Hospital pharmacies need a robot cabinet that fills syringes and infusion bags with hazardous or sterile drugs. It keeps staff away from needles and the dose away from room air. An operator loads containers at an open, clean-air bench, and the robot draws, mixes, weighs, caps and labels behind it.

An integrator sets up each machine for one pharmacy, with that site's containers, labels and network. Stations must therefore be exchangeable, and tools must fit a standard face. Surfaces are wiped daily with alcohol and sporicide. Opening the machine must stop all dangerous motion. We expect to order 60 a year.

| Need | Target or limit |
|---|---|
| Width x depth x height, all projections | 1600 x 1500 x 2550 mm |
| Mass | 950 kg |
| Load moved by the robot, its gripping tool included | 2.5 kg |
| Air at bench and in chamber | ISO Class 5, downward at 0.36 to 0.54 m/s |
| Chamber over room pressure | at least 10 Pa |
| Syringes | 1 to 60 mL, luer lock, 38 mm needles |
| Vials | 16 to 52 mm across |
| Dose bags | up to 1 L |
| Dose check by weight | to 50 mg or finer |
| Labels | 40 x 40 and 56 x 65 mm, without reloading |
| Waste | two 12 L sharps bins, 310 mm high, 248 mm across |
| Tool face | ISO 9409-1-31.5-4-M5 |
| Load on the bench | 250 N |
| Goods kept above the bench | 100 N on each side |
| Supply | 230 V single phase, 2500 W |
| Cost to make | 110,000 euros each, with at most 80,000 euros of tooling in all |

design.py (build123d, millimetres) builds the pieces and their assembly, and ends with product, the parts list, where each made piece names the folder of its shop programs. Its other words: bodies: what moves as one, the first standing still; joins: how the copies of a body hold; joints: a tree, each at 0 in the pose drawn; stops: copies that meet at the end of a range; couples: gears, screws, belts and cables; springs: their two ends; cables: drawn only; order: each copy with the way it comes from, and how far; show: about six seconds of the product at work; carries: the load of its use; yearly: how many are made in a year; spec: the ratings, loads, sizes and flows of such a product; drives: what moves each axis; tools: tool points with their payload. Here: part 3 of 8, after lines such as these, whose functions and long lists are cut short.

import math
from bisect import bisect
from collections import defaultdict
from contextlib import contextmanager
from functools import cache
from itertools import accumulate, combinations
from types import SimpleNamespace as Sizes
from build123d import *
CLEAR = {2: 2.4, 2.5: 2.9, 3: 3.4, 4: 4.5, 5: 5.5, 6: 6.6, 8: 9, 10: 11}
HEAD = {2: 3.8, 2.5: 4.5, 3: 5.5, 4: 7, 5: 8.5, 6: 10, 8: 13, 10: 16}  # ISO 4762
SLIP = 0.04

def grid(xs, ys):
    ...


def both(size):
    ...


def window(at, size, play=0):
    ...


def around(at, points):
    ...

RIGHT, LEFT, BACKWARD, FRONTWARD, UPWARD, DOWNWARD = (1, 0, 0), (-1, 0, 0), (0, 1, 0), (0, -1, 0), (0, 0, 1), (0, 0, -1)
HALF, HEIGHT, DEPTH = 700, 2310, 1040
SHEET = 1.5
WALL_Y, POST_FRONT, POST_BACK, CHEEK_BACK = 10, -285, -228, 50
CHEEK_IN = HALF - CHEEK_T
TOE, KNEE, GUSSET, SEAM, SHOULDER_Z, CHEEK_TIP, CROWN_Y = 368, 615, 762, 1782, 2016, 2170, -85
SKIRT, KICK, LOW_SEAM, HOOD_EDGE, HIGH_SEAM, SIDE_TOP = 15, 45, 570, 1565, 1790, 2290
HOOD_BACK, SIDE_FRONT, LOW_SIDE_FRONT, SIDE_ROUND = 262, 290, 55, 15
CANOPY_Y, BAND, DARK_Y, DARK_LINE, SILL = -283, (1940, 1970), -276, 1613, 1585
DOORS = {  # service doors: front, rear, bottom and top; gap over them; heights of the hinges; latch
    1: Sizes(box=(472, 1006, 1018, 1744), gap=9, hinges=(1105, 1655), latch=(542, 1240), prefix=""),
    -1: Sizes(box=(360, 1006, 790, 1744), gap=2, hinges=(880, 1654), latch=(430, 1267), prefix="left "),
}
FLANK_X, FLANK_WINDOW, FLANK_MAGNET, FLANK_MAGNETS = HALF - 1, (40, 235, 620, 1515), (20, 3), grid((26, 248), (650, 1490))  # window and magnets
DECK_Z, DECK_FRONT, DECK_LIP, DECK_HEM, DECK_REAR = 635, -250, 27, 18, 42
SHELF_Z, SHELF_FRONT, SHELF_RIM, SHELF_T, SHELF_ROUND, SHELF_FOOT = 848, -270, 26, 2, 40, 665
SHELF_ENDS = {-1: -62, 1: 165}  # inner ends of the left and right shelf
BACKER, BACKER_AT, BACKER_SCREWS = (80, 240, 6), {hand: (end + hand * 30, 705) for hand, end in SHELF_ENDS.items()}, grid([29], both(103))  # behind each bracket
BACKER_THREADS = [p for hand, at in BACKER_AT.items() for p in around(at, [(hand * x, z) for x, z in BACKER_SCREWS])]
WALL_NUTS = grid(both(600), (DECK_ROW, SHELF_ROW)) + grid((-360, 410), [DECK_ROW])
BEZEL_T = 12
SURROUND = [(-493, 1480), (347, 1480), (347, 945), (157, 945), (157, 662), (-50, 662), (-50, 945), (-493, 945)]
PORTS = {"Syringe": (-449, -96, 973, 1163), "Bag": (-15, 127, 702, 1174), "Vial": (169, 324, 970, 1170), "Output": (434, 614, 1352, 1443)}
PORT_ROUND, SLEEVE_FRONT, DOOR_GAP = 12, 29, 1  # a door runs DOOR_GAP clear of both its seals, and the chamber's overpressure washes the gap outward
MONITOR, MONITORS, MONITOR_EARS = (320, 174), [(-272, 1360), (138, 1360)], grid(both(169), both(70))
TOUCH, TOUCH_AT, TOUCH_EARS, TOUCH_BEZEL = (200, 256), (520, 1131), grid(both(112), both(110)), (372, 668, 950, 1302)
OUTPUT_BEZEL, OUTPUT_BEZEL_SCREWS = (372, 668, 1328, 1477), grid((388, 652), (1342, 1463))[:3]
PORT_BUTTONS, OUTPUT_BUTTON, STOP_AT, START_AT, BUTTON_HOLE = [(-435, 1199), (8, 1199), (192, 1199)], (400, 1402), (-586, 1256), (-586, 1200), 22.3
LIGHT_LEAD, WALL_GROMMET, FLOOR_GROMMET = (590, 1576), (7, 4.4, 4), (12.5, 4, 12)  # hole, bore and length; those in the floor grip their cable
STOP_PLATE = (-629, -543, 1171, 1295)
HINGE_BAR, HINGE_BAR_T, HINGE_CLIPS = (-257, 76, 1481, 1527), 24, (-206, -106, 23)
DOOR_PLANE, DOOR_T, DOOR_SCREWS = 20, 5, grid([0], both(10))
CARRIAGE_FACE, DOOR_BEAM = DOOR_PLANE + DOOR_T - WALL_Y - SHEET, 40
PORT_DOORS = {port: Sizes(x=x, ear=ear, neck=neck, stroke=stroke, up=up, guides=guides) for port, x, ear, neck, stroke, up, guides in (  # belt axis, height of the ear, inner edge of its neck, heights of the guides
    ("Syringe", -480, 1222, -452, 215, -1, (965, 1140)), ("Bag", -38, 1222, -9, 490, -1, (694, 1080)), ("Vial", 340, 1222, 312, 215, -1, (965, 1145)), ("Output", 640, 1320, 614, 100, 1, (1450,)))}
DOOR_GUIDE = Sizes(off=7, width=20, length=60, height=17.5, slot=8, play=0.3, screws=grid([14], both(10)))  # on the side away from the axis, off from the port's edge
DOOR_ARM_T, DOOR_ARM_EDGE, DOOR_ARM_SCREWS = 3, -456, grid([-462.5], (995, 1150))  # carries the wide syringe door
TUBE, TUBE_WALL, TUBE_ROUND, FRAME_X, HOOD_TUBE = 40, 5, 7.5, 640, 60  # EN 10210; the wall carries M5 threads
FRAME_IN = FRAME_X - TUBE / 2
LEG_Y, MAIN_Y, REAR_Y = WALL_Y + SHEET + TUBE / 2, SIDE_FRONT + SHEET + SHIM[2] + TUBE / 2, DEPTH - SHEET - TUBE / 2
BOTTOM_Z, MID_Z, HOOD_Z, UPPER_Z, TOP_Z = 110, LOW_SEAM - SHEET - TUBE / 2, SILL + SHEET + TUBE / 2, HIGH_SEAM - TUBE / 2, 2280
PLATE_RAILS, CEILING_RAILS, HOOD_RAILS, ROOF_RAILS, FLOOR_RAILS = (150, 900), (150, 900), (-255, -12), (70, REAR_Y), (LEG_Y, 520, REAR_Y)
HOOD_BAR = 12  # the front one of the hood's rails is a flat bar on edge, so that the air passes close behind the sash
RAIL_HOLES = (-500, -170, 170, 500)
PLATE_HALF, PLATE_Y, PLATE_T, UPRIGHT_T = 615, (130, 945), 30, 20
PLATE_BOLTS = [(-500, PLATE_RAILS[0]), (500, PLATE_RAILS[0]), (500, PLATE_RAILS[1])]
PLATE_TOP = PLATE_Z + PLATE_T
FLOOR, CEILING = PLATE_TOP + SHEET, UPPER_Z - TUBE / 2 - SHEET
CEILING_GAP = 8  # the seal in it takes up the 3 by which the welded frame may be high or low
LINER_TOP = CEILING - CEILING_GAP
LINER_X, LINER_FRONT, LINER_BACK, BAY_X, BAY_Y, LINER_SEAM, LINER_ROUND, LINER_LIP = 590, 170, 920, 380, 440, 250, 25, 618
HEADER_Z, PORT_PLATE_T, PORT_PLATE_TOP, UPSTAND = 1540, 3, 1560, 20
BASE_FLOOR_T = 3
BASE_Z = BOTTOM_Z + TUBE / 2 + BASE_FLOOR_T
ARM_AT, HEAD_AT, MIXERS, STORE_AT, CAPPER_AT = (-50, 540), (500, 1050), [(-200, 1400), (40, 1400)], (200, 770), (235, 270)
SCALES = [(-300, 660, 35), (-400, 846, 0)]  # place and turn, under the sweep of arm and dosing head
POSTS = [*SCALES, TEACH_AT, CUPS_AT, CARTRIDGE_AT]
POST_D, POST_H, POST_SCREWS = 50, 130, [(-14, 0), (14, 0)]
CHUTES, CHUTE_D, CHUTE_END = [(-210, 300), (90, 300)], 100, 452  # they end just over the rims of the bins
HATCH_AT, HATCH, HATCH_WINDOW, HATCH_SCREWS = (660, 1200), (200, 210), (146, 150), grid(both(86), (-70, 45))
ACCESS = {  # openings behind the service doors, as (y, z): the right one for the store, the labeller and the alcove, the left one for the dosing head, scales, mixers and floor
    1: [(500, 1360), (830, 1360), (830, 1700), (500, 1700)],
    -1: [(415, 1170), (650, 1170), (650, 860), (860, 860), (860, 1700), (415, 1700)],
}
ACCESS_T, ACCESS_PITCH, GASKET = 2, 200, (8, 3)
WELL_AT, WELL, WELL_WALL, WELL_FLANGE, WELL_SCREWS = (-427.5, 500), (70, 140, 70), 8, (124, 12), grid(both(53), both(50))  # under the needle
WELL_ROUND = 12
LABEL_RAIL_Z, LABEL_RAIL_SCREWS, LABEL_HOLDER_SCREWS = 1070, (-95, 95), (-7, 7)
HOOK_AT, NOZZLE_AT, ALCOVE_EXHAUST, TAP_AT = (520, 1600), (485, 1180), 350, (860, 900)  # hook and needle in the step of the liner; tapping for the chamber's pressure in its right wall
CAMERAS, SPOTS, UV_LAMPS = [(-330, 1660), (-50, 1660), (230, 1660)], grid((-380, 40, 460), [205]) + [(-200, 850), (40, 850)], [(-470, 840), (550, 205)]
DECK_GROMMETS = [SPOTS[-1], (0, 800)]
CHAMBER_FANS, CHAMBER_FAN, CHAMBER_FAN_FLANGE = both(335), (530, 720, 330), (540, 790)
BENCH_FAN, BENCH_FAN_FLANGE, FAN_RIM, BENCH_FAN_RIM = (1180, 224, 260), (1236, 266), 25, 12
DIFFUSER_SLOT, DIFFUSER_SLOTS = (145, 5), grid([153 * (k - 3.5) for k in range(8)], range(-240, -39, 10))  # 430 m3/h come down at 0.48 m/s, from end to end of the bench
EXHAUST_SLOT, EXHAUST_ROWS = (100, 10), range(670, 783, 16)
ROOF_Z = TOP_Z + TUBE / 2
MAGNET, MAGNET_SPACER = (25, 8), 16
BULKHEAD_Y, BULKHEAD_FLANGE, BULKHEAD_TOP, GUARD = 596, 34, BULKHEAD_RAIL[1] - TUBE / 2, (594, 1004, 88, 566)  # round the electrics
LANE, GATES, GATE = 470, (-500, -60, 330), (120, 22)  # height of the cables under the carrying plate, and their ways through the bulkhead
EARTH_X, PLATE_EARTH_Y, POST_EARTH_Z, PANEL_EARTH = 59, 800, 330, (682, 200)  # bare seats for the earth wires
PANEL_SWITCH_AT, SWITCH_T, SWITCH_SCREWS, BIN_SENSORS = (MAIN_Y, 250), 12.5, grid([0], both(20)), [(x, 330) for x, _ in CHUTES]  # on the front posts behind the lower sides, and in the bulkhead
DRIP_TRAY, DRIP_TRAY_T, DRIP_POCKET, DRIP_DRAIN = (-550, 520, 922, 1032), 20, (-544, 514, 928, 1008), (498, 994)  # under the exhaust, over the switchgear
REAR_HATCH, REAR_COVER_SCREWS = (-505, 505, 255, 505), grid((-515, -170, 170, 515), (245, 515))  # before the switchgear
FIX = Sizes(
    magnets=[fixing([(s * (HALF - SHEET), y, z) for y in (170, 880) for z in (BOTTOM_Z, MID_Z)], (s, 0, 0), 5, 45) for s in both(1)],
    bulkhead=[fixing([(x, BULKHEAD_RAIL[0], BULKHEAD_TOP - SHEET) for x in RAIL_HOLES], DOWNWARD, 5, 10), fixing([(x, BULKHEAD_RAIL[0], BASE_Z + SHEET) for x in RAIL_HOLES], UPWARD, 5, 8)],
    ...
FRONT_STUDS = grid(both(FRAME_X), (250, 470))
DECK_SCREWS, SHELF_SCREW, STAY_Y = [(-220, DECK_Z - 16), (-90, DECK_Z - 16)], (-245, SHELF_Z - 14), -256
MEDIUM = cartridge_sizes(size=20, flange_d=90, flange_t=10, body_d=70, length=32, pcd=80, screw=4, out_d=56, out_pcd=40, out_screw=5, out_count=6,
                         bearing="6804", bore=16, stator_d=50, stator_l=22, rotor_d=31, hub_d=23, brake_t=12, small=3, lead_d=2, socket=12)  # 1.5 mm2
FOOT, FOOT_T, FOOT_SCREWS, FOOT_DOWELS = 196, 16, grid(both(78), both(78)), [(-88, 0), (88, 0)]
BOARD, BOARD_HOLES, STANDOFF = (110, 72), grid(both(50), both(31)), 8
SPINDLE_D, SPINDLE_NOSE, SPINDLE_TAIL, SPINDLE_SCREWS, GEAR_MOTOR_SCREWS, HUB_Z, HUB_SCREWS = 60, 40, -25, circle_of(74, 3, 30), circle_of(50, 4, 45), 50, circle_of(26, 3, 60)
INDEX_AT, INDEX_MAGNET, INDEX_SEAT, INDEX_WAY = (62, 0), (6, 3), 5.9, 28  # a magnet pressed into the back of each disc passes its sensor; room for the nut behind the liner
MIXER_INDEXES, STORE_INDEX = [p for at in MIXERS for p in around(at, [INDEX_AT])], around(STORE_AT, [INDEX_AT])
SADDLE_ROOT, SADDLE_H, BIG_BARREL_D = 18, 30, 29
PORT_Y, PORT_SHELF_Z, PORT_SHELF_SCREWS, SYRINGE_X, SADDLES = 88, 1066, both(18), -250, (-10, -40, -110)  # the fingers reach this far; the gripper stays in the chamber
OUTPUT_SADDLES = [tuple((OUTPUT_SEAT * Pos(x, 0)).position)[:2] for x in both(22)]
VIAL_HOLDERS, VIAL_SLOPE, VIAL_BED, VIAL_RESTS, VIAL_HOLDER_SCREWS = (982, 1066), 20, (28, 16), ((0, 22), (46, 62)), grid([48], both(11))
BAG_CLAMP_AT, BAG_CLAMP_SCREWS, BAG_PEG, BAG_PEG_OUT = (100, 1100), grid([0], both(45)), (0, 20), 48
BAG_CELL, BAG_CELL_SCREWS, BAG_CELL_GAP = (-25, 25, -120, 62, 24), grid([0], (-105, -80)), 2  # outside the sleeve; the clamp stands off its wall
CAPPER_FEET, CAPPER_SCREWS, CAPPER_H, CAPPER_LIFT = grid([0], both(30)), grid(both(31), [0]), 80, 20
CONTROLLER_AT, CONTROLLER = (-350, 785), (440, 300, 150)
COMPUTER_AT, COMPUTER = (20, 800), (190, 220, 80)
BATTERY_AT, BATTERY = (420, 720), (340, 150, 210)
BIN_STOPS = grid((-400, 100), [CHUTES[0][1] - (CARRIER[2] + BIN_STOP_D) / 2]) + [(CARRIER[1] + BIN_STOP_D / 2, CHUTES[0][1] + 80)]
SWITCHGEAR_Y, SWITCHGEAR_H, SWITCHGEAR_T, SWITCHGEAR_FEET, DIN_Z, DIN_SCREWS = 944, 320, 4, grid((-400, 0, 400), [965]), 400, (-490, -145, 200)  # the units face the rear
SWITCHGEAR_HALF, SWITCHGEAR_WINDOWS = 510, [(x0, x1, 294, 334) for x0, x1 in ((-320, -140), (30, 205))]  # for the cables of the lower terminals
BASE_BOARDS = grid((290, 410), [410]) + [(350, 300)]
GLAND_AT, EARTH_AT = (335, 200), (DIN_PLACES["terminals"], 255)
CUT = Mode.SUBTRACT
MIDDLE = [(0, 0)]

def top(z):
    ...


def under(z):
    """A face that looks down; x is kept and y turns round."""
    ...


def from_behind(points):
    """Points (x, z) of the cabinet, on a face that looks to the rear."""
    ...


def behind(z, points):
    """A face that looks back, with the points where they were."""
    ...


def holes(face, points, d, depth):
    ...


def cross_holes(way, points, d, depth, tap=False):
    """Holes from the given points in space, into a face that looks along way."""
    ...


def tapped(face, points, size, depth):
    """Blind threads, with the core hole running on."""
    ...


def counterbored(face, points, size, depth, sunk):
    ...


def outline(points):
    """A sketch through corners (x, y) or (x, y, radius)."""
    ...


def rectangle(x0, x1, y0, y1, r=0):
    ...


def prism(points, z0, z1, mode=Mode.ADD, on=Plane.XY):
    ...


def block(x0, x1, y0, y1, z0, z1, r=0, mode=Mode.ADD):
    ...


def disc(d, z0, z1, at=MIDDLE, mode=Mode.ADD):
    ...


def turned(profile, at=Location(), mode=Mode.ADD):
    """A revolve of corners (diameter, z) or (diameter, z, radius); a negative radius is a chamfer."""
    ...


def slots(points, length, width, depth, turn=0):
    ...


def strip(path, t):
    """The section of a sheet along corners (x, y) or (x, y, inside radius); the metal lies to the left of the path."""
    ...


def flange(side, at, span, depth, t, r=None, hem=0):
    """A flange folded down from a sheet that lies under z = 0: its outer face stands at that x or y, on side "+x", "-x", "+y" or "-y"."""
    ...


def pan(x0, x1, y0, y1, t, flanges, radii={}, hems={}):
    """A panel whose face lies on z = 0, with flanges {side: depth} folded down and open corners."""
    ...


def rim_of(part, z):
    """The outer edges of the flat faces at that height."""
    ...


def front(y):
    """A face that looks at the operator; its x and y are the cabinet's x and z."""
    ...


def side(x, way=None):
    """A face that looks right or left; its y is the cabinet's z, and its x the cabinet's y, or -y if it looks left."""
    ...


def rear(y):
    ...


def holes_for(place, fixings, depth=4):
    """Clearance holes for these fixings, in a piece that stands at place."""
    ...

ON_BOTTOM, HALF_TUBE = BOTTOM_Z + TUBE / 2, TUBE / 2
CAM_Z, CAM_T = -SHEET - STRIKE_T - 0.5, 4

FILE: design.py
def make_latch_handle():
    """The spindle ends in a square for the cam."""
    with BuildPart() as handle:
        block(-9, 9, -46, 56, 6.1, 13, 5)
        disc(10, CAM_Z, 6.1)
        block(-3.5, 3.5, -3.5, 3.5, CAM_Z - CAM_T + 0.2, CAM_Z)
        holes(under(CAM_Z - CAM_T + 0.2), MIDDLE, 5, 10)
    return handle.part


def make_latch_cam():
    with BuildPart() as cam:
        block(DOORS[1].box[0] - DOORS[1].latch[0] + 2, 12, -12, 12, -CAM_T, 0, 5)
        block(-3.6, 3.6, -3.6, 3.6, -CAM_T, 0, mode=CUT)
    return cam.part


def make_front_panel():
    with BuildPart() as panel:
        prism(strip([(SKIRT + 5, -18), (KICK, 0), (TOE - 2, 0)][::-1], SHEET), 3 - HALF, HALF - 3, on=Plane.YZ)
        block(1 - CHEEK_IN, CHEEK_IN - 1, TOE - 2, LOW_SEAM, -SHEET, 0)
        for way, name in zip(both(1), ("-x", "+x")):
            flange(name, way * HALF, (KICK + 6, TOE - 2), CHEEK_BACK - WALL_Y, SHEET)
        holes(top(0), FRONT_STUDS, 5, SHEET)
    return panel.part


def make_rear_panel():
    """With the exhaust slots, a hatch before the switchgear, and a gland each for mains and network."""
    with BuildPart() as panel:
        block(-FRAME_IN - 3, FRAME_IN + 3, BOTTOM_Z - HALF_TUBE, ROOF_Z, -SHEET, 0, 4)
        slots(grid(range(-450, 451, 180), range(620, 921, 20)), 150, 10, 3)
        holes(top(0), [(way * GLAND_AT[0], GLAND_AT[1]) for way in both(1)], 20.3, SHEET)
        block(*REAR_HATCH, -SHEET, 0, 10, CUT)
        holes(top(0), REAR_COVER_SCREWS, CLINCH[5][0], SHEET)
        holes_for(rear(DEPTH), FIX.rear)
    return panel.part


def make_rear_cover():
    """Comes off with a key, and lays open the faces and terminals of all the switchgear."""
    with BuildPart() as cover:
        x0, x1, z0, z1 = REAR_HATCH
        block(x0 - 20, x1 + 20, z0 - 20, z1 + 20, 0, SHEET, 8)
        holes(top(SHEET), REAR_COVER_SCREWS, CLEAR[5], SHEET)
    return cover.part


def make_roof():
    """With the air intakes."""
    with BuildPart() as roof:
        block(-FRAME_IN - 2, FRAME_IN + 2, CHEEK_BACK, DEPTH - SHEET, 0, SHEET, 4)
        slots(grid(range(-440, 441, 220), range(160, 921, 50)), 190, 10, 3)
        holes_for(top(ROOF_Z), FIX.roof)
    return roof.part


# ---------------------------------------------------------------- bench

CLINCH, CLINCH_H = {4: (5.4, 7.9), 5: (6.4, 8.7)}, 2  # shank and body


def make_clinch_nut(size):
    with BuildPart() as nut:
        shank, d = CLINCH[size]
        turned([(size, -0.9), (shank, -0.9), (shank, 0), (d, 0), (d, CLINCH_H), (size, CLINCH_H)])
    return nut.part


def axis_feet(port):
    door = PORT_DOORS[port]
    return [(door.x, door.ear - door.up * 28), (door.x, door.ear + door.up * (door.stroke + 42))]


def far_side(port):
    """The edge of a port that lies away from its axis, and the way out over it."""
    x0, x1 = PORTS[port][:2]
    return (x1, 1) if PORT_DOORS[port].x < x0 else (x0, -1)


def guide_screws(port):
    edge, way = far_side(port)
    return [(edge + way * (DOOR_GUIDE.off + x), z + y) for z in PORT_DOORS[port].guides for x, y in DOOR_GUIDE.screws]


MAIN_PORTS, WALL_HALF = ("Syringe", "Bag", "Vial"), FLANK_X - SHEET - FLANK_MAGNET[1]
SURROUND_SCREWS = [p for at in MONITORS for p in around(at, MONITOR_EARS)] + [p for port in MAIN_PORTS for p in axis_feet(port) + guide_screws(port)]
HINGE_BAR_SCREWS = grid((HINGE_BAR[0] + 11, HINGE_BAR[1] - 11), (HINGE_BAR[2] + 12, HINGE_BAR[3] - 12))
HINGE_BAR_PEGS = [(x, HINGE_BAR[3], HINGE_BAR_T / 2) for x in (HINGE_BAR[0] + 24, HINGE_BAR[1] - 24)]


def make_bench_wall():
    with BuildPart() as wall:
        edge, inner = WALL_HALF, FRAME_IN - 2
        prism([(3 - edge, LOW_SEAM + 2), (edge - 3, LOW_SEAM + 2), (edge - 3, HOOD_EDGE - 2), (inner, HOOD_EDGE - 2), (inner, SILL - SHEET), (-inner, SILL - SHEET), (-inner, HOOD_EDGE - 2), (3 - edge, HOOD_EDGE - 2)], -SHEET, 0)
        for way, name in zip(both(1), ("-x", "+x")):
            flange(name, way * edge, (LOW_SEAM + 2, HOOD_EDGE - 2), HOOD_BACK - WALL_Y, SHEET)
        y0, y1, z0, z1 = FLANK_WINDOW
        prism(rectangle(z0, z1, WALL_Y - y1, WALL_Y - y0, 15), -HALF, HALF, CUT, Plane.YZ)
        prism(strip([(SILL - 6, -SHEET), (SILL + SHEET, -SHEET), (SILL + SHEET, 42)], SHEET), -inner, inner, on=Plane.YZ)
        for port in PORTS.values():
            block(*port, -SHEET, 0, PORT_ROUND, CUT)
        for at, size in [*((at, MONITOR) for at in MONITORS), (TOUCH_AT, TOUCH)]:
            block(*window(at, size, 1), -SHEET, 0, 3, CUT)
        holes(top(0), [*PORT_BUTTONS, OUTPUT_BUTTON, STOP_AT, START_AT], BUTTON_HOLE, SHEET)
        holes(top(0), SURROUND_SCREWS + OUTPUT_BEZEL_SCREWS + axis_feet("Output") + guide_screws("Output") + around(TOUCH_AT, TOUCH_EARS) + HINGE_BAR_SCREWS, CLEAR[4], SHEET)
        holes(top(0), WALL_NUTS, CLINCH[5][0], SHEET)
        holes(top(0), BACKER_THREADS, CLEAR[5], SHEET)
        holes(top(0), [LIGHT_LEAD], WALL_GROMMET[0], SHEET)
        holes_for(front(WALL_Y), FIX.wall_foot + FIX.light, 12)
    return wall.part


def bezel_threads(points):
    tapped(under(0), [(x, -z) for x, z in points], 4, 9)


def make_surround():
    with BuildPart() as surround:
        prism([(*p, 10) for p in SURROUND], 0, BEZEL_T)
        fillet(rim_of(surround.part, BEZEL_T), 3)
        for port in MAIN_PORTS:
            block(*PORTS[port], 0, BEZEL_T, PORT_ROUND, CUT)
        for at in MONITORS:
            block(*window(at, MONITOR, 0.5), 0, BEZEL_T, 4.5, CUT)
            block(*window(at, MONITOR, 12), BEZEL_T - 1, BEZEL_T, 8, CUT)
        holes(top(BEZEL_T), PORT_BUTTONS, BUTTON_HOLE, BEZEL_T)
        bezel_threads(SURROUND_SCREWS)
    return surround.part


def make_output_bezel():
    with BuildPart() as bezel:
        block(*OUTPUT_BEZEL, 0, BEZEL_T, 10)
        fillet(rim_of(bezel.part, BEZEL_T), 3)
        block(*PORTS["Output"], 0, BEZEL_T, PORT_ROUND, CUT)
        holes(top(BEZEL_T), [OUTPUT_BUTTON], BUTTON_HOLE, BEZEL_T)
        bezel_threads(OUTPUT_BEZEL_SCREWS + axis_feet("Output")[1:] + guide_screws("Output"))
    return bezel.part


def make_touch_bezel():
    """A plate with a raised frame round the screen, and a chin for the barcode reader."""
    with BuildPart() as bezel:
        block(*TOUCH_BEZEL, 0, BEZEL_T, 10)
        block(*window(TOUCH_AT, TOUCH, 26), BEZEL_T, 25, 10)
        block(TOUCH_BEZEL[0] + 20, TOUCH_BEZEL[0] + 130, TOUCH_BEZEL[2] + 3, TOUCH_BEZEL[2] + 16, BEZEL_T, 25, 5)
        block(*window(TOUCH_AT, TOUCH, 0.5), 0, 25, 4.5, CUT)
        bezel_threads(around(TOUCH_AT, TOUCH_EARS) + axis_feet("Output")[:1])
    return bezel.part


def make_screen(size, ears, proud):
    """Open-frame display; its ears lie on z = 0, behind the wall."""
    with BuildPart() as screen:
        w, h, ear = size[0] / 2, size[1] / 2, ears[-1][0] + 7
        block(-w, w, -h, h, -28, proud, 4.5)
        block(-ear, ear, -h + 4, h - 4, -2, 0, 3)
        holes(top(0), ears, CLEAR[4], 2)
    return screen.part


def make_stop_plate():
    with BuildPart() as plate:
        block(*STOP_PLATE, 0, 4, 4)
        holes(top(4), [STOP_AT, START_AT], BUTTON_HOLE, 4)
    return plate.part


def make_button(d):
    """For a 22 mm panel hole."""
    with BuildPart() as button:
        turned([(0, -40), (19, -40), (19, -24), (22, -24), (22, 0), (d, 0), (d, 3, 2), (d - 8, 3), (d - 8, 2), (d - 10, 2), (d - 10, 3.5, 1), (0, 3.5)])
    return button.part


def make_stop_button():
    with BuildPart() as button:
        turned([(0, -55), (20, -55), (20, -22), (22, -22), (22, 0), (30, 0), (30, 10), (22, 10), (22, 18), (40, 18), (40, 32, 8), (0, 32)])
    return button.part


def make_hinge_bar():
    with BuildPart() as bar:
        block(*HINGE_BAR, 0, HINGE_BAR_T, 5)
        fillet(rim_of(bar.part, HINGE_BAR_T), 3)
        counterbored(top(HINGE_BAR_T), HINGE_BAR_SCREWS, 4, HINGE_BAR_T, 5)
        cross_holes(BACKWARD, HINGE_BAR_PEGS, 6, 18, tap=True)
        tapped(top(HINGE_BAR_T), grid(HINGE_CLIPS, (HINGE_BAR[2] + 12, HINGE_BAR[2] + 32)), 4, 9)
    return bar.part


def make_hinge_clip():
    with BuildPart() as clip:
        block(-8, 8, -34, 20, 0, 2, 4)
        holes(top(2), grid([0], both(10)), CLEAR[4], 2)
    return clip.part


def make_port_door(port):
    """With an ear for the carriage of its axis; its far edge runs in the guides."""
    with BuildPart() as door:
        (z0, z1), d, (edge, way) = PORTS[port][2:], PORT_DOORS[port], far_side(port)
        far, (leading, trailing) = edge + way * (DOOR_GUIDE.off + DOOR_GUIDE.slot - 1), (z0 - 6, z1 + 8)[::d.up]
        near, tip, inner, outer = d.x + way * 11, d.x - way * 12, d.ear + d.up * 18, d.ear - d.up * 18
        prism([(far, trailing, 6), (near, trailing, 6), (near, inner, 4.5), (tip, inner, 4), (tip, outer, 4), (d.neck, outer, 4), (d.neck, leading, 4.5), (far, leading, 6)], 0, DOOR_T)
        holes(top(DOOR_T), around((d.x, d.ear), DOOR_SCREWS) + DOOR_ARM_SCREWS * (port == "Syringe"), CLEAR[4], DOOR_T)
    return door.part


def make_door_arm():
    """Runs from the carriage down the near edge of the syringe door, and takes the door's weight off its neck."""
    with BuildPart() as arm:
        d, foot = PORT_DOORS["Syringe"], DOOR_ARM_SCREWS[0][1] - 12
        prism([(DOOR_ARM_EDGE, foot, 4), (DOOR_ARM_EDGE, d.ear + 18, 4), (d.x - 12, d.ear + 18, 4), (d.x - 12, d.ear - 18, 4), (d.x + 11, d.ear - 18, 4.5), (d.x + 11, foot, 4)], 0, DOOR_ARM_T)
        holes(top(DOOR_ARM_T), around((d.x, d.ear), DOOR_SCREWS), CLEAR[4], DOOR_ARM_T)
        holes(top(DOOR_ARM_T), DOOR_ARM_SCREWS, 4, DOOR_ARM_T)
    return arm.part


def make_door_guide():
    """Stands on the back of the wall; its slot opens at x = 0, and flares at both ends."""
    with BuildPart() as guide_:
        g, middle = DOOR_GUIDE, CARRIAGE_FACE - DOOR_T / 2
        end, half = g.length / 2, DOOR_T / 2 + g.play
        block(0, g.width, -end, end, 0, g.height)
        prism(around((0, middle), mirrored([(end - 8, -half), (end, -half - 2), (end, half + 2), (end - 8, half)])), 0, g.slot, CUT, Plane.YZ)
        holes(top(g.height), g.screws, CLEAR[4], g.height)
    return guide_.part


def port_ring(port, inside, outside, z0, z1):
    """A band that runs round a port, between two distances from its edge."""
    x0, x1, y0, y1 = PORTS[port]
    outer, inner = (outline(rectangle(x0 - by, x1 + by, y0 - by, y1 + by, PORT_ROUND + by)) for by in (outside, inside))
    extrude(top(z0) * (outer - inner), z1 - z0, dir=UPWARD)


def make_wall_seal(port):
    """From the back of the wall, z = 0, to just short of the door."""
    with BuildPart() as seal:
        gap = DOOR_PLANE - WALL_Y - SHEET
        port_ring(port, 0, 5, -5, 0)
        port_ring(port, 0, 1.5, DOOR_GAP - gap, -5)
    return seal.part


def make_sleeve_seal(port):
    """From the mouth of the sleeve, z = 0, to just short of the door. It is pushed on as far as a feeler at the fitted door allows, and bonded there."""
    with BuildPart() as seal:
        gap = SLEEVE_FRONT - DOOR_PLANE - DOOR_T
        port_ring(port, SHEET, SHEET + 2, -8, 0)
        port_ring(port, 0, SHEET + 2, 0, 2)
        port_ring(port, 0, 1, 2, gap - DOOR_GAP)
    return seal.part


def make_door_axis(stroke):
    """Beam on two feet, with its stepper; z = 0 is the back of the wall, and the carriage rests at y = 0."""
    with BuildPart() as axis:
        ends = (28, -stroke - 42)
        block(-10, 10, ends[1] - 6, ends[0] + 6, 24, DOOR_BEAM)
        for y in ends:
            block(-10, 10, y - 6, y + 6, 0, 24)
        block(-14, 14, ends[1] + 8, ends[1] + 36, DOOR_BEAM, 85, 3)
        holes(top(DOOR_BEAM), grid([0], ends), CLEAR[4], DOOR_BEAM)
    return axis.part


def make_door_carriage():
    with BuildPart() as carriage:
        block(-12, 12, -18, 18, CARRIAGE_FACE, 38)
        block(-10.05, 10.05, -18, 18, 23.95, 38, mode=CUT)
        holes(under(CARRIAGE_FACE), DOOR_SCREWS, 4, 8)
    return carriage.part


def make_deck():
    with BuildPart() as deck:
        pan(-CHEEK_IN, CHEEK_IN, DECK_FRONT, WALL_Y, SHELF_T, {"-x": DECK_LIP, "+x": DECK_LIP, "-y": DECK_LIP, "+y": DECK_REAR}, {"-y": 4}, {"-y": DECK_HEM})
        holes_for(top(DECK_Z), FIX.deck)
        for row, y in enumerate(range(-205, -14, 27)):
            for x, length in ((-25, 100), (105, 140)) if row % 2 else ((-5, 140), (125, 100)):
                slots([(x, y)], length, 9, 3)
        for way in both(1):
            cross_holes((way, 0, 0), [(way * CHEEK_IN, y, z - DECK_Z) for y, z in DECK_SCREWS], CLEAR[5], 3)
    return deck.part


def make_shelf_backer():
    """Takes the push of a bracket's foot to the deck and the shelf."""
    with BuildPart() as backer:
        block(*window((0, 0), BACKER), -BACKER[2], 0, 6)
        holes(top(0), BACKER_SCREWS, 5, BACKER[2])
    return backer.part


def make_shelf(hand):
    with BuildPart() as shelf:
        inner, outer = SHELF_ENDS[hand], hand * CHEEK_IN
        prism([(inner, WALL_Y - 4), (inner, SHELF_FRONT, SHELF_ROUND), (outer, SHELF_FRONT, 4), (outer, WALL_Y - 4)], -SHELF_T, 0)
        flange("+y", WALL_Y, (inner + hand * 8, outer - hand * 8), 52, SHELF_T)
        block(*sorted((inner + hand * 42, outer - hand * 45)), -42, -10, -SHELF_T, 0, 4, CUT)
        holes_for(top(SHELF_Z), FIX.shelves)
    return shelf.part


def make_shelf_rim(hand):
    with BuildPart() as rim:
        inner, outer = SHELF_ENDS[hand], hand * CHEEK_IN
        path = [(inner, WALL_Y - 4), (inner, SHELF_FRONT, SHELF_ROUND - SHELF_T), (outer, SHELF_FRONT), (outer, SHELF_FRONT + 45)]
        prism(strip(path[::hand], SHELF_T), -SHELF_RIM, -SHELF_T)
        cross_holes((hand, 0, 0), [(outer, SHELF_SCREW[0], SHELF_SCREW[1] - SHELF_Z)], CLEAR[5], 3)
    return rim.part


def make_shelf_bracket():
    with BuildPart() as bracket:
        prism([(WALL_Y - 4, SHELF_Z - SHELF_T), (WALL_Y - 4, SHELF_Z - 8), (WALL_Y, SHELF_Z - 8), (WALL_Y, SHELF_FOOT, 3), (-180, SHELF_FOOT, 10), (-215, SHELF_Z - SHELF_T)], -SHELF_T / 2, SHELF_T / 2)
    return bracket.part


def make_bench_diffuser():
    with BuildPart() as diffuser:
        block(2 - FRAME_IN, FRAME_IN - 2, HOOD_RAILS[0] - HOOD_BAR, WALL_Y - 4, -SHEET, 0, 4)
        slots(DIFFUSER_SLOTS, *DIFFUSER_SLOT, 3)
        holes_for(top(SILL), FIX.sill + FIX.light, 12)
    return diffuser.part


def make_light_strip():
    with BuildPart() as light:
        block(-610, 610, -12, 12, -13, 0, 4)
        counterbored(under(-13), grid(RAIL_HOLES, [0]), 5, 13, 5)
        holes(under(-13), grid(RAIL_HOLES, [0]), 10.5, 5)
    return light.part


def make_fan_filter(size, flange_size, screws, rim=FAN_RIM):
    """H14 filter, plenum, fan and prefilter in one case."""
    with BuildPart() as unit:
        (w, d, h), (fw, fd) = size, flange_size
        block(-fw / 2, fw / 2, -fd / 2, fd / 2, 0, 3)
        block(-w / 2, w / 2, -d / 2, d / 2, 3, h - 50)
        block(*window((0, 0), size, -rim), 0, 8, mode=CUT)
        fans = grid(both(w / 4), [0]) if w > 2 * d else MIDDLE
        disc(min(d - 20, 380), h - 50, h, fans)
        holes(top(h), fans, min(d - 50, 340), 12)
        holes(top(3), screws, CLEAR[5], 3)
    return unit.part


# ---------------------------------------------------------------- carrying structure and liner

LEFT_UPRIGHT_X = -LINER_X - SHEET
LEFT_UPRIGHT_SCREWS = [(LEFT_UPRIGHT_X - UPRIGHT_T / 2, HEAD_AT[0] + y) for y in (-100, 0, 100)]

REAR_UPRIGHT_X = (MIXERS[0][0] - 90, MIXERS[1][0] + 90)
REAR_UPRIGHT_SCREWS = [(x, LINER_BACK + SHEET + UPRIGHT_T / 2) for x in (REAR_UPRIGHT_X[0] + 30, sum(REAR_UPRIGHT_X) / 2, REAR_UPRIGHT_X[1] - 30)]


def post_at(post, z=FLOOR):
    return Pos(*post[:2], z) * Rot(0, 0, post[2])


POST_FEET = [tuple((post_at(post) * Pos(*p)).position)[:2] for post in POSTS for p in POST_SCREWS]
CAPPER_LEADS = around(CAPPER_AT, grid(both(10), [60]))
CELL_LEADS = [tuple((post_at(post) * Pos(-125, 0)).position)[:2] for post in SCALES]


def floor_openings(face, depth, play):
    """What stands over one of them is bedded in silicone."""
    holes(face, [ARM_AT], 50, depth)
    holes(face, [STORE_AT], SPINDLE_D + play, depth)
    holes(face, CHUTES, CHUTE_D + 0.4, depth)
    holes(face, CAPPER_LEADS + CELL_LEADS, FLOOR_GROMMET[0], depth)
    holes(face, POST_FEET, CLEAR[6], depth)


ARM_BASE = Pos(*ARM_AT, FLOOR) * Rot(0, 0, -90)  # J1 is at zero when the arm faces the ports
ARM_DOWELS = [tuple((ARM_BASE * Pos(*p)).position)[:2] for p in FOOT_DOWELS]
FLOOR_THREADS = {10: around(ARM_AT, FOOT_SCREWS), 5: around(STORE_AT, SPINDLE_SCREWS) + around(CAPPER_AT, CAPPER_FEET) + [p for at in CHUTES for p in around(at, grid(both(CHUTE_D / 2 + 9), [0]))]}


def make_carrying_plate():
    """All seats are finished in one set-up; it stands on three points."""
    with BuildPart() as plate:
        block(-PLATE_HALF, PLATE_HALF, *PLATE_Y, 0, PLATE_T, 12)
        floor_openings(top(PLATE_T), PLATE_T, SLIP)
        for size, points in FLOOR_THREADS.items():
            tapped(top(PLATE_T), points, size, size + 12)
        holes(top(PLATE_T), ARM_DOWELS, 6, 12)
        holes(top(PLATE_T), STORE_INDEX, INDEX_WAY, PLATE_T)
        block(*window(WELL_AT, WELL, WELL_WALL + 0.5), 0, PLATE_T, WELL_ROUND + WELL_WALL, CUT)
        tapped(*behind(0, around(WELL_AT, WELL_SCREWS)), 5, 12)
        counterbored(top(PLATE_T), PLATE_BOLTS, 8, PLATE_T, 9)
        counterbored(under(0), [(x, -y) for x, y in LEFT_UPRIGHT_SCREWS + REAR_UPRIGHT_SCREWS], 8, PLATE_T, 9)
        tapped(under(0), [(EARTH_X, -PLATE_EARTH_Y)], 4, 8)
    return plate.part


TILT_FACE = side(LEFT_UPRIGHT_X - MEDIUM.seat, 1) * Pos(*HEAD_AT)


def make_left_upright():
    with BuildPart() as upright:
        y, z = HEAD_AT
        prism([(y - 130, PLATE_TOP), (y + 130, PLATE_TOP), (y + 75, z + 75, 40), (y - 75, z + 75, 40)], -UPRIGHT_T, 0)
        prism([(y - 70, PLATE_TOP + 70, 20), (y + 70, PLATE_TOP + 70, 20), (y + 40, z - 110, 20), (y - 40, z - 110, 20)], -UPRIGHT_T, 0, CUT)
        holes(top(0), [HEAD_AT], MEDIUM.body_d + SLIP, UPRIGHT_T)
        tapped(Pos(*HEAD_AT), MEDIUM.mounts, MEDIUM.screw, 10)
        cross_holes(FRONTWARD, [(y, PLATE_TOP, -UPRIGHT_T / 2) for _, y in LEFT_UPRIGHT_SCREWS], 8, 22, tap=True)
    return upright.part


def make_rear_upright():
    with BuildPart() as upright:
        (x0, x1), z = REAR_UPRIGHT_X, MIXERS[0][1]
        prism([(x0, PLATE_TOP), (x1, PLATE_TOP), (x1, z + 70, 40), (x0, z + 70, 40)], -UPRIGHT_T, 0)
        block(x0 + 70, x1 - 70, PLATE_TOP + 60, z - 120, -UPRIGHT_T, 0, 30, CUT)
        holes(top(0), MIXERS, SPINDLE_D + SLIP, UPRIGHT_T)
        holes(top(0), MIXER_INDEXES, INDEX_WAY, UPRIGHT_T)
        tapped(top(0), [p for at in MIXERS for p in around(at, SPINDLE_SCREWS)], 5, 12)
        cross_holes(FRONTWARD, [(x, PLATE_TOP, -UPRIGHT_T / 2) for x, _ in REAR_UPRIGHT_SCREWS], 8, 22, tap=True)
    return upright.part


LINER_PATH = [(-LINER_X, LINER_FRONT), (-LINER_X, LINER_BACK, LINER_ROUND), (BAY_X, LINER_BACK, LINER_ROUND), (BAY_X, BAY_Y, LINER_ROUND), (LINER_X, BAY_Y, LINER_ROUND), (LINER_X, LINER_FRONT)]


def make_liner_floor():
    """With the walls and its upstand it is a tray, which is wiped into the well."""
    with BuildPart() as floor:
        prism([(x + SHEET * math.copysign(1, x), y + SHEET * (1 if y > LINER_FRONT else 2), r[0] + SHEET * ((x, y) != (BAY_X, BAY_Y)) if r else 0) for x, y, *r in LINER_PATH], 0, SHEET)
        prism(strip([(LINER_FRONT, UPSTAND), (LINER_FRONT, 0), (LINER_FRONT + 6, 0)], SHEET), *both(LINER_X - 0.2), on=Plane.YZ)
        floor_openings(top(SHEET), SHEET, 1)
        for size, points in FLOOR_THREADS.items():
            holes(top(SHEET), points, CLEAR[size], SHEET)
        holes(top(SHEET), ARM_DOWELS, 6.6, SHEET)
        holes(top(SHEET), STORE_INDEX, 12.5, SHEET)
        block(*window(WELL_AT, WELL), 0, SHEET, WELL_ROUND, CUT)
    return floor.part


def make_well():
    """Drains the floor, and takes the drips of the needle. Its rim, z = 0, is sealed under the liner."""
    with BuildPart() as well:
        (flange_w, flange_t), bottom = WELL_FLANGE, -WELL[2] - WELL_WALL
        block(*window((0, 0), WELL, WELL_WALL), bottom, 0, WELL_ROUND + WELL_WALL)
        block(*window((0, 0), (flange_w, WELL[1] + 2 * WELL_WALL)), -PLATE_T - flange_t, -PLATE_T, WELL_ROUND + WELL_WALL)
        block(*window((0, 0), WELL), -WELL[2], 0, WELL_ROUND, CUT)
        holes(top(-PLATE_T), WELL_SCREWS, CLEAR[5], flange_t)
        holes(under(bottom), MIDDLE, 12, WELL_WALL)
    return well.part


def make_drain_nipple():
    with BuildPart() as nipple:
        turned([(6, -WELL_WALL), (12, -WELL_WALL, -0.5), (12, 0), (18, 0), (18, 5), (8, 5), (8, 18), (6, 18)])
    return nipple.part


def liner_lip_holes(hand):
    cross_holes(FRONTWARD, [(x, LINER_FRONT, z - FLOOR) for x, _, z in FIX.port_plate[0].points if x * hand > 0], CLINCH[5][0], 3)


def on_liner(face):
    return top(-FLOOR) * face


def exhaust_slots(face, columns):
    with BuildSketch(mode=Mode.PRIVATE) as exhaust:
        with Locations(*grid(columns, EXHAUST_ROWS)):
            SlotOverall(*EXHAUST_SLOT)
    extrude(face * exhaust.sketch, -2, mode=CUT)


ACCESS_FACES = {1: side(BAY_X + SHEET), -1: side(-LINER_X - SHEET)}


def access_outline(hand, by, radius=None):
    """The corners of an opening on its face, grown by that much."""
    points, corners = [Vector(p) for p in ACCESS[hand]], []
    for before, p, after in zip([points[-1], *points], points, [*points[1:], points[0]]):
        a, b = (p - before).normalized(), (after - p).normalized()
        corners.append((hand * (p.X + by * (a.Y + b.Y)), p.Y - by * (a.X + b.X), radius or (20 + by if a.cross(b).Z > 0 else 14 - by)))
    return corners


def access_screws(hand):
    corners = [Vector(p[:2]) for p in access_outline(hand, 22)]
    sides = [(a, b - a, math.ceil((b - a).length / ACCESS_PITCH)) for a, b in zip(corners, [*corners[1:], corners[0]])]
    return [tuple(a + run * k / count)[:2] for a, run, count in sides for k in range(count)]


def access_opening(hand):
    prism(access_outline(hand, 0), -2, 0, CUT, Plane(on_liner(ACCESS_FACES[hand])))
    holes(on_liner(ACCESS_FACES[hand]), access_screws(hand), CLINCH[4][0], 2)


def make_left_liner():
    """Left and rear wall, with the low exhaust slots."""
    with BuildPart() as liner:
        prism(strip([(-LINER_LIP, LINER_FRONT), *LINER_PATH[:2], (LINER_SEAM, LINER_BACK)], SHEET), 0, LINER_TOP - FLOOR)
        liner_lip_holes(-1)
        holes(on_liner(side(-LINER_X, 1)), [HEAD_AT], MEDIUM.recess_d, 2)
        back = on_liner(front(LINER_BACK))
        holes(back, MIXERS, SPINDLE_D + 1, 2)
        holes(back, MIXER_INDEXES, 12.5, 2)
        holes(back, [p for at in MIXERS for p in around(at, SPINDLE_SCREWS)], CLEAR[5], 2)
        exhaust_slots(back, (-490, -370, -150, -10, 190))
        exhaust_slots(on_liner(side(-LINER_X, 1)), (270, 710, 830))
        access_opening(-1)
    return liner.part


HATCH_FACE = side(BAY_X, -1) * Pos(-HATCH_AT[0], HATCH_AT[1])
LABEL_RAIL_FACE = side(BAY_X, -1) * Pos(-HATCH_AT[0], LABEL_RAIL_Z)
BAY_FACE, TAP_FACE = rear(BAY_Y + SHEET), side(BAY_X, -1) * Pos(-TAP_AT[0], TAP_AT[1])


def make_right_liner():
    """Steps round the printer bay, and has exhaust slots for the alcove before it."""
    with BuildPart() as liner:
        prism(strip([(LINER_SEAM, LINER_BACK), *LINER_PATH[2:], (LINER_LIP, LINER_FRONT)], SHEET), 0, LINER_TOP - FLOOR)
        liner_lip_holes(1)
        prism(rectangle(*window((0, 0), HATCH_WINDOW), 8), -2, 0, CUT, Plane(on_liner(HATCH_FACE)))
        holes(on_liner(HATCH_FACE), HATCH_SCREWS, CLEAR[4], 2)
        holes(on_liner(LABEL_RAIL_FACE), grid(LABEL_RAIL_SCREWS, [0]), CLEAR[5], 2)
        access_opening(1)
        step = on_liner(front(BAY_Y))
        holes(step, [HOOK_AT], CLEAR[HOOK[0]], 2)
        holes(step, [NOZZLE_AT], 20.3, 2)
        holes(on_liner(TAP_FACE), MIDDLE, 12.5, 2)
        exhaust_slots(step, [NOZZLE_AT[0]])
        exhaust_slots(on_liner(side(LINER_X, -1)), [-ALCOVE_EXHAUST])
    return liner.part


def make_access_cover(hand=1):
    """It stops on the clinch nuts, which leave its gasket two thirds of its height."""
    with BuildPart() as cover:
        prism(access_outline(hand, 32, 10), 0, ACCESS_T)
        holes(top(ACCESS_T), access_screws(hand), CLEAR[4], ACCESS_T)
    return cover.part


def make_access_gasket(hand=1):
    with BuildPart() as gasket:
        width, t = GASKET
        prism(access_outline(hand, 3 + width), -t, 0)
        prism(access_outline(hand, 3), -t, 0, CUT)
    return gasket.part


def make_liner_header():
    with BuildPart() as header:
        pan(-LINER_X, LINER_X, HEADER_Z, LINER_TOP, SHEET, {"-x": 25, "+x": 25})
        holes(top(0), CAMERAS, 12.5, SHEET)
    return header.part


def liner_outline(by):
    """The chamber in plan, grown by that much."""
    radius = lambda x, y: 4 + by if y == LINER_FRONT else LINER_ROUND + SHEET - by if (x, y) == (BAY_X, BAY_Y) else LINER_ROUND + by
    return [(x + by * math.copysign(1, x), y + by * (1 if y > LINER_FRONT else -1), radius(x, y)) for x, y, *_ in LINER_PATH]


def make_ceiling_seal():
    """A hollow sponge profile, 13 high when free, on the top edge of the liner; drawn as the ceiling squeezes it."""
    with BuildPart() as seal:
        prism(liner_outline(4), 0, CEILING_GAP)
        prism(liner_outline(-3), 0, CEILING_GAP, CUT)
    return seal.part


def make_chamber_ceiling():
    """Slotted over the whole chamber, except where a lamp sits."""
    with BuildPart() as ceiling:
        block(1 - FRAME_IN, FRAME_IN - 1, CEILING_RAILS[0] - HALF_TUBE, LINER_BACK + 5, 0, SHEET, 4)
        for columns, last, length in ((range(-510, 301, 135), CEILING_RAILS[1] - 30, 125), ([(BAY_X + LINER_X) / 2 - 5], BAY_Y - 10, 200)):
            places = grid(columns, range(LINER_FRONT + 15, last, 20))
            slots([(x, y) for x, y in places if all(abs(x - u) > length / 2 + 32 or abs(y - v) > 38 for u, v in SPOTS + UV_LAMPS)], length, 10, 3)
        holes(top(SHEET), SPOTS + UV_LAMPS, 12.5, SHEET)
        holes_for(top(CEILING), FIX.ceiling)
    return ceiling.part


FAN_PLACES = grid(CHAMBER_FANS, [sum(CEILING_RAILS) / 2])


def make_filter_deck():
    """Closes the plenum over the ceiling, so that the filtered air can only go down."""
    with BuildPart() as deck:
        block(1 - FRAME_IN, FRAME_IN - 1, CEILING_RAILS[0] - HALF_TUBE, CEILING_RAILS[1] + HALF_TUBE, 0, SHEET, 4)
        for at in FAN_PLACES:
            block(*window(at, CHAMBER_FAN, -FAN_RIM), 0, SHEET, 10, CUT)
        holes(top(SHEET), DECK_GROMMETS, WALL_GROMMET[0], SHEET)
        holes_for(top(HIGH_SEAM), FIX.chamber_fans, 6)
    return deck.part


def make_port_plate():
    with BuildPart() as plate:
        block(-LINER_LIP, LINER_LIP, PLATE_TOP + 0.5, PORT_PLATE_TOP, 0, PORT_PLATE_T, 4)
        for x0, x1, z0, z1 in PORTS.values():
            block(x0, min(x1, LINER_X - 2), z0, z1, 0, PORT_PLATE_T, PORT_ROUND, CUT)
        holes_for(front(LINER_FRONT), FIX.port_plate)
    return plate.part


def make_port_sleeve(port):
    """A strip rolled round four corners and welded at the top; z = 0 lies on the port plate."""
    with BuildPart() as sleeve:
        (x0, x1, z0, z1), r, depth = PORTS[port], PORT_ROUND, LINER_FRONT - PORT_PLATE_T - PORT_Y
        middle = (x0 + x1) / 2
        prism(strip([(middle + 0.15, z1), (x1, z1, r), (x1, z0, r), (x0, z0, r), (x0, z1, r), (middle - 0.15, z1)], SHEET), 0, LINER_FRONT - PORT_PLATE_T - SLEEVE_FRONT)
        if port == "Syringe":
            for way, x in ((LEFT, x0 - SHEET), (RIGHT, x1 + SHEET)):
                cross_holes(way, [(x, PORT_SHELF_Z - 4, depth + dy) for dy in PORT_SHELF_SCREWS], CLEAR[3], 2)
            cross_holes(FRONTWARD, [(SYRINGE_X + dx, z0 - SHEET, depth) for dx in SADDLES], CLEAR[3], 2)
        elif port == "Bag":
            for points, d in ((BAG_CLAMP_SCREWS, 14), (BAG_CELL_SCREWS, CLEAR[4])):
                cross_holes(LEFT, [(x0 - SHEET, z, depth + PORT_Y - y) for y, z in around(BAG_CLAMP_AT, points)], d, 2)
            prism(rectangle(790, 850, depth + 13, depth + 27, 6), x0 - 2, x0, CUT, Plane.YZ)
        elif port == "Vial":
            cross_holes(LEFT, [(x0 - SHEET, z + dz, depth + dy) for z in VIAL_HOLDERS for dz, dy in VIAL_HOLDER_SCREWS], CLEAR[4], 2)
        else:
            cross_holes(FRONTWARD, [(x, z0 - SHEET, depth + PORT_Y - y) for x, y in OUTPUT_SADDLES], CLEAR[3], 2)
    return sleeve.part


def make_port_shelf():
    with BuildPart() as shelf:
        x0, x1 = PORTS["Syringe"][:2]
        block(x0, x1, -28, 28, -8, 0, 3)
        counterbored(under(-8), [(SYRINGE_X + dx, 0) for dx in SADDLES], 3, 8, 3.5)
        for way, x in ((LEFT, x0), (RIGHT, x1)):
            cross_holes(way, [(x, y, -4) for y in PORT_SHELF_SCREWS], 3, 9, tap=True)
    return shelf.part


def make_saddle():
    """A vee for any barrel that lies along z, high enough for a finger to pass under it."""
    with BuildPart() as saddle:
        half = SADDLE_H - SADDLE_ROOT
        prism([(-17, 0, 2), (17, 0, 2), (17, SADDLE_H, 2), (half, SADDLE_H), (0, SADDLE_ROOT, 4.5), (-half, SADDLE_H), (-17, SADDLE_H, 2)], -6, 6)
        cross_holes(FRONTWARD, [(0, 0, 0)], 3, 8.5, tap=True)
    return saddle.part


VIAL_BED_FRAME = Pos(*VIAL_BED) * Rot(0, 0, VIAL_SLOPE)


def make_vial_holder():
    """A sloping rail with a heel and two vees behind it; the lower finger enters between the vees. x = 0 lies on the wall of the port."""
    with BuildPart() as holder:
        bed, across = Plane(VIAL_BED_FRAME), Plane(VIAL_BED_FRAME * side(0, 1))
        foot, crown = (tuple((VIAL_BED_FRAME * Pos(0, v)).position)[:2] for v in (-14, 55))
        prism([(0, foot[1]), foot, (*crown, 4), (0, crown[1])], -22, 29)
        prism(rectangle(-1, 118, -14, 0, 0), 17, 29, on=bed)
        prism(rectangle(*VIAL_RESTS[1], -1, 10, 0.5), 24, 29, on=bed)
        for start, end in VIAL_RESTS:
            prism([(-14, -15), (0, -15), (0, -10.4), (-6, 0, 2), (0, 10.4), (0, 18), (-14, 18)], start - (start == 0), end, on=across)
        cross_holes(RIGHT, [(40, *p) for p in VIAL_HOLDER_SCREWS], HEAD[4] + 1, 34)
        cross_holes(LEFT, [(0, *p) for p in VIAL_HOLDER_SCREWS], CLEAR[4], 6)
    return holder.part


def make_bag_clamp():
    """A bag hangs on the peg by its eye, ports down; z = 0 lies on the bosses of the cell, which weighs the bag before and after its dose.
    The arm takes it by the flap beside the eye, and holds it over the upright dosing head, whose jaws close on its port."""
    with BuildPart() as clamp:
        out = BAG_PEG_OUT
        block(-35, 35, -60, 60, 0, 8, 5)
        turned([(0, 8), (20, 8), (16, out - 8), (8, out - 4), (8, out + 4), (11, out + 6), (6, out + 12), (0, out + 12)], Pos(*BAG_PEG))
        counterbored(top(8), BAG_CLAMP_SCREWS, 4, 8, 2)
    return clamp.part


def make_bag_cell():
    """Its fixed end lies on z = 0, outside the sleeve; the two bosses of its live end reach through the wall without touching it."""
    with BuildPart() as cell:
        *box, t = BAG_CELL
        block(*box, -t, 0, 4)
        block(box[0], box[1], -62, box[3], -1, 0, mode=CUT)
        disc(10, -1, SHEET + BAG_CELL_GAP, BAG_CLAMP_SCREWS)
        holes(top(SHEET + BAG_CELL_GAP), BAG_CLAMP_SCREWS, 4, 10)
        holes(top(0), BAG_CELL_SCREWS, 4, 10)
    return cell.part


def make_big_syringe():
    """60 mL with a capped needle; the flange lies on z = 0."""
    with BuildPart() as syringe:
        d = BIG_BARREL_D
        turned([(0, -30), (30, -30), (30, -28), (20, -28), (20, -2), (40, -2), (40, 0), (d, 0), (d, 125), (10, 133), (10, 145), (7, 145), (6, 195, 2), (0, 195)])
    return syringe.part


# ---------------------------------------------------------------- base

def case_ears(size):
    return grid(both(size[0] / 2 + 9), both(size[1] / 2 - 25))[::3]


CASES = {"Arm controller": (CONTROLLER_AT, CONTROLLER), "Computer": (COMPUTER_AT, COMPUTER), "Backup battery": (BATTERY_AT, BATTERY)}
BASE_NUTS = [p for at, size in CASES.values() for p in around(at, case_ears(size))] + SWITCHGEAR_FEET + BIN_STOPS + [p[:2] for p in FIX.bulkhead[1].points]


def make_base_floor():
    with BuildPart() as floor:
        block(2 - FRAME_IN, FRAME_IN - 2, LEG_Y - HALF_TUBE + 1, DEPTH - 3, -BASE_FLOOR_T, 0, 4)
        holes(top(0), BASE_NUTS, CLINCH[5][0], BASE_FLOOR_T)
        holes_for(top(BASE_Z), FIX.base_floor)
    return floor.part


def make_bulkhead():
    """Parts the bins and the tank from the electrics."""
    with BuildPart() as bulkhead:
        block(*both(FRAME_X + HALF_TUBE - 0.5), BASE_Z + 2 * SHEET, BULKHEAD_TOP - 2 * SHEET, -SHEET, 0)
        for name, edge in (("-y", BASE_Z), ("+y", BULKHEAD_TOP)):
            flange(name, edge, both(FRAME_IN - 5), BULKHEAD_FLANGE, SHEET)
        slots(grid(GATES, [LANE]), *GATE, 3)
        holes(top(0), BIN_SENSORS, 12.5, SHEET)
        holes_for(front(BULKHEAD_Y), FIX.bulkhead)
    return bulkhead.part


def make_gate_grommet():
    with BuildPart() as grommet:
        for grow, z0, z1, mode in ((0, -SHEET - 2, 0, Mode.ADD), (6, 0, 2, Mode.ADD), (-4, -SHEET - 2, 2, CUT)):
            with BuildSketch(Plane.XY.offset(z0)):
                SlotOverall(GATE[0] + grow, GATE[1] + grow)
            extrude(amount=z1 - z0, mode=mode)
    return grommet.part


def make_guard():
    """Closes the electrics behind a lower side, and comes off only with a key."""
    with BuildPart() as guard:
        block(*GUARD, *both(SHEET / 2), 4)
        holes(top(SHEET), [p[1:] for p in FIX.guards[1].points], CLEAR[5], 2 * SHEET)
        holes(top(SHEET), [(y, z) for _, y, z in FIX.magnets[1].points if y > GUARD[0]], MAGNET[0] + 2, 2 * SHEET)
    return guard.part


def make_case(size):
    """A bought unit with mounting ears, and a row of sockets on top, near its back."""
    with BuildPart() as case:
        w, d, h = size
        block(-w / 2, w / 2, -d / 2, d / 2, 0, h, 4)
        block(-w / 2 - 18, w / 2 + 18, -d / 2 + 10, d / 2 - 10, 0, 2, 3)
        holes(top(2), case_ears(size), CLEAR[5], 2)
        for x in range(-80, 81, 40) if size is CONTROLLER else (-40, 0, 40):
            block(x - 12, x + 12, d / 2 - 34, d / 2 - 10, h, h + 12, 3)
    return case.part


def angle_bracket(half, foot, head, reach, t, feet, size):
    """An upright sheet under z = 0, with its foot folded out toward +z."""
    prism(strip([(foot, reach), (foot, -t), (head, -t)], t), -half, half, on=Plane.YZ)
    cross_holes(BACKWARD, [(x, foot + t, z) for x, z in feet], CLEAR[size], t)


def make_switchgear_plate():
    with BuildPart() as plate:
        t = SWITCHGEAR_T
        angle_bracket(SWITCHGEAR_HALF, BASE_Z, BASE_Z + SWITCHGEAR_H, 37, t, [(-x, y - SWITCHGEAR_Y) for x, y in SWITCHGEAR_FEET], 5)
        holes(top(0), from_behind(grid(DIN_SCREWS, [DIN_Z]) + [EARTH_AT]), 4, t)
        holes(top(0), from_behind(p for at in BASE_BOARDS for p in around(at, BOARD_HOLES)), 3, t)
        for x0, x1, z0, z1 in SWITCHGEAR_WINDOWS:
            block(-x1, -x0, z0, z1, -t, 0, 10, CUT)
    return plate.part


def make_drip_tray():
    """Hangs from the rear rail, and reaches under the edge of the carrying plate. What leaves the chamber by its exhaust runs from it to the tank; all cables go round its ends."""
    with BuildPart() as tray:
        block(*DRIP_TRAY, 0, DRIP_TRAY_T, 12)
        block(*DRIP_POCKET, WELL_WALL, DRIP_TRAY_T, 11, CUT)
        holes(top(WELL_WALL), [DRIP_DRAIN], 12, WELL_WALL)
        holes(top(DRIP_TRAY_T), [p[:2] for p in FIX.drip_tray[0].points], CLEAR[5], DRIP_TRAY_T)
    return tray.part


def make_din_rail():
    """EN 60715, 35 x 7.5."""
    with BuildPart() as rail:
        prism([(-13.5, 0), (13.5, 0), (13.5, 6.5), (17.5, 6.5), (17.5, 7.5), (12.5, 7.5), (12.5, 1), (-12.5, 1), (-12.5, 7.5), (-17.5, 7.5), (-17.5, 6.5), (-13.5, 6.5)], -DIN_SCREWS[-1] - 15, 15 - DIN_SCREWS[0], on=Plane.YZ)
        holes(top(1), from_behind(grid(DIN_SCREWS, [0])), CLEAR[4], 1)
    return rail.part


def make_din_unit(size):
    with BuildPart() as unit:
        w, h, d = size
        block(-w / 2, w / 2, -h / 2, h / 2, 4, d - 14)
        block(-w / 2, w / 2, -22, 22, d - 14, d)
        block(-w / 2, w / 2, -17.5, 17.5, 6.5, 7.5, mode=CUT)
        block(-w / 2, w / 2, -15, 15, 4, 6.5, mode=CUT)
    return unit.part


def make_earth_tag():
    with BuildPart() as tag:
        block(-4, 4, -4, 10, 0, 1, 3)
        block(-2, 2, 8, 16, 0, 4)
        holes(top(1), MIDDLE, 4.3, 1)
    return tag.part


def make_gland(cable_d):
    """As tightened on its cable."""
    with BuildPart() as gland:
        turned([(cable_d, -10), (20, -10), (20, 0), (26, 0), (26, 4), (24, 4), (24, 22, 5), (cable_d, 22)])
    return gland.part


def make_grommet(hole, bore, length):
    with BuildPart() as grommet:
        turned([(bore, -length), (hole, -length, -0.5), (hole, 0), (hole + 4, 0), (hole + 4, 1.5, 1), (bore, 1.5)])
    return grommet.part


def make_bin():
    with BuildPart() as bin_:
        turned([(0, 0), (210, 0, 8), (240, 304), (248, 304), (248, 310), (236, 310), (206, 2, 6), (0, 2)])
    return bin_.part
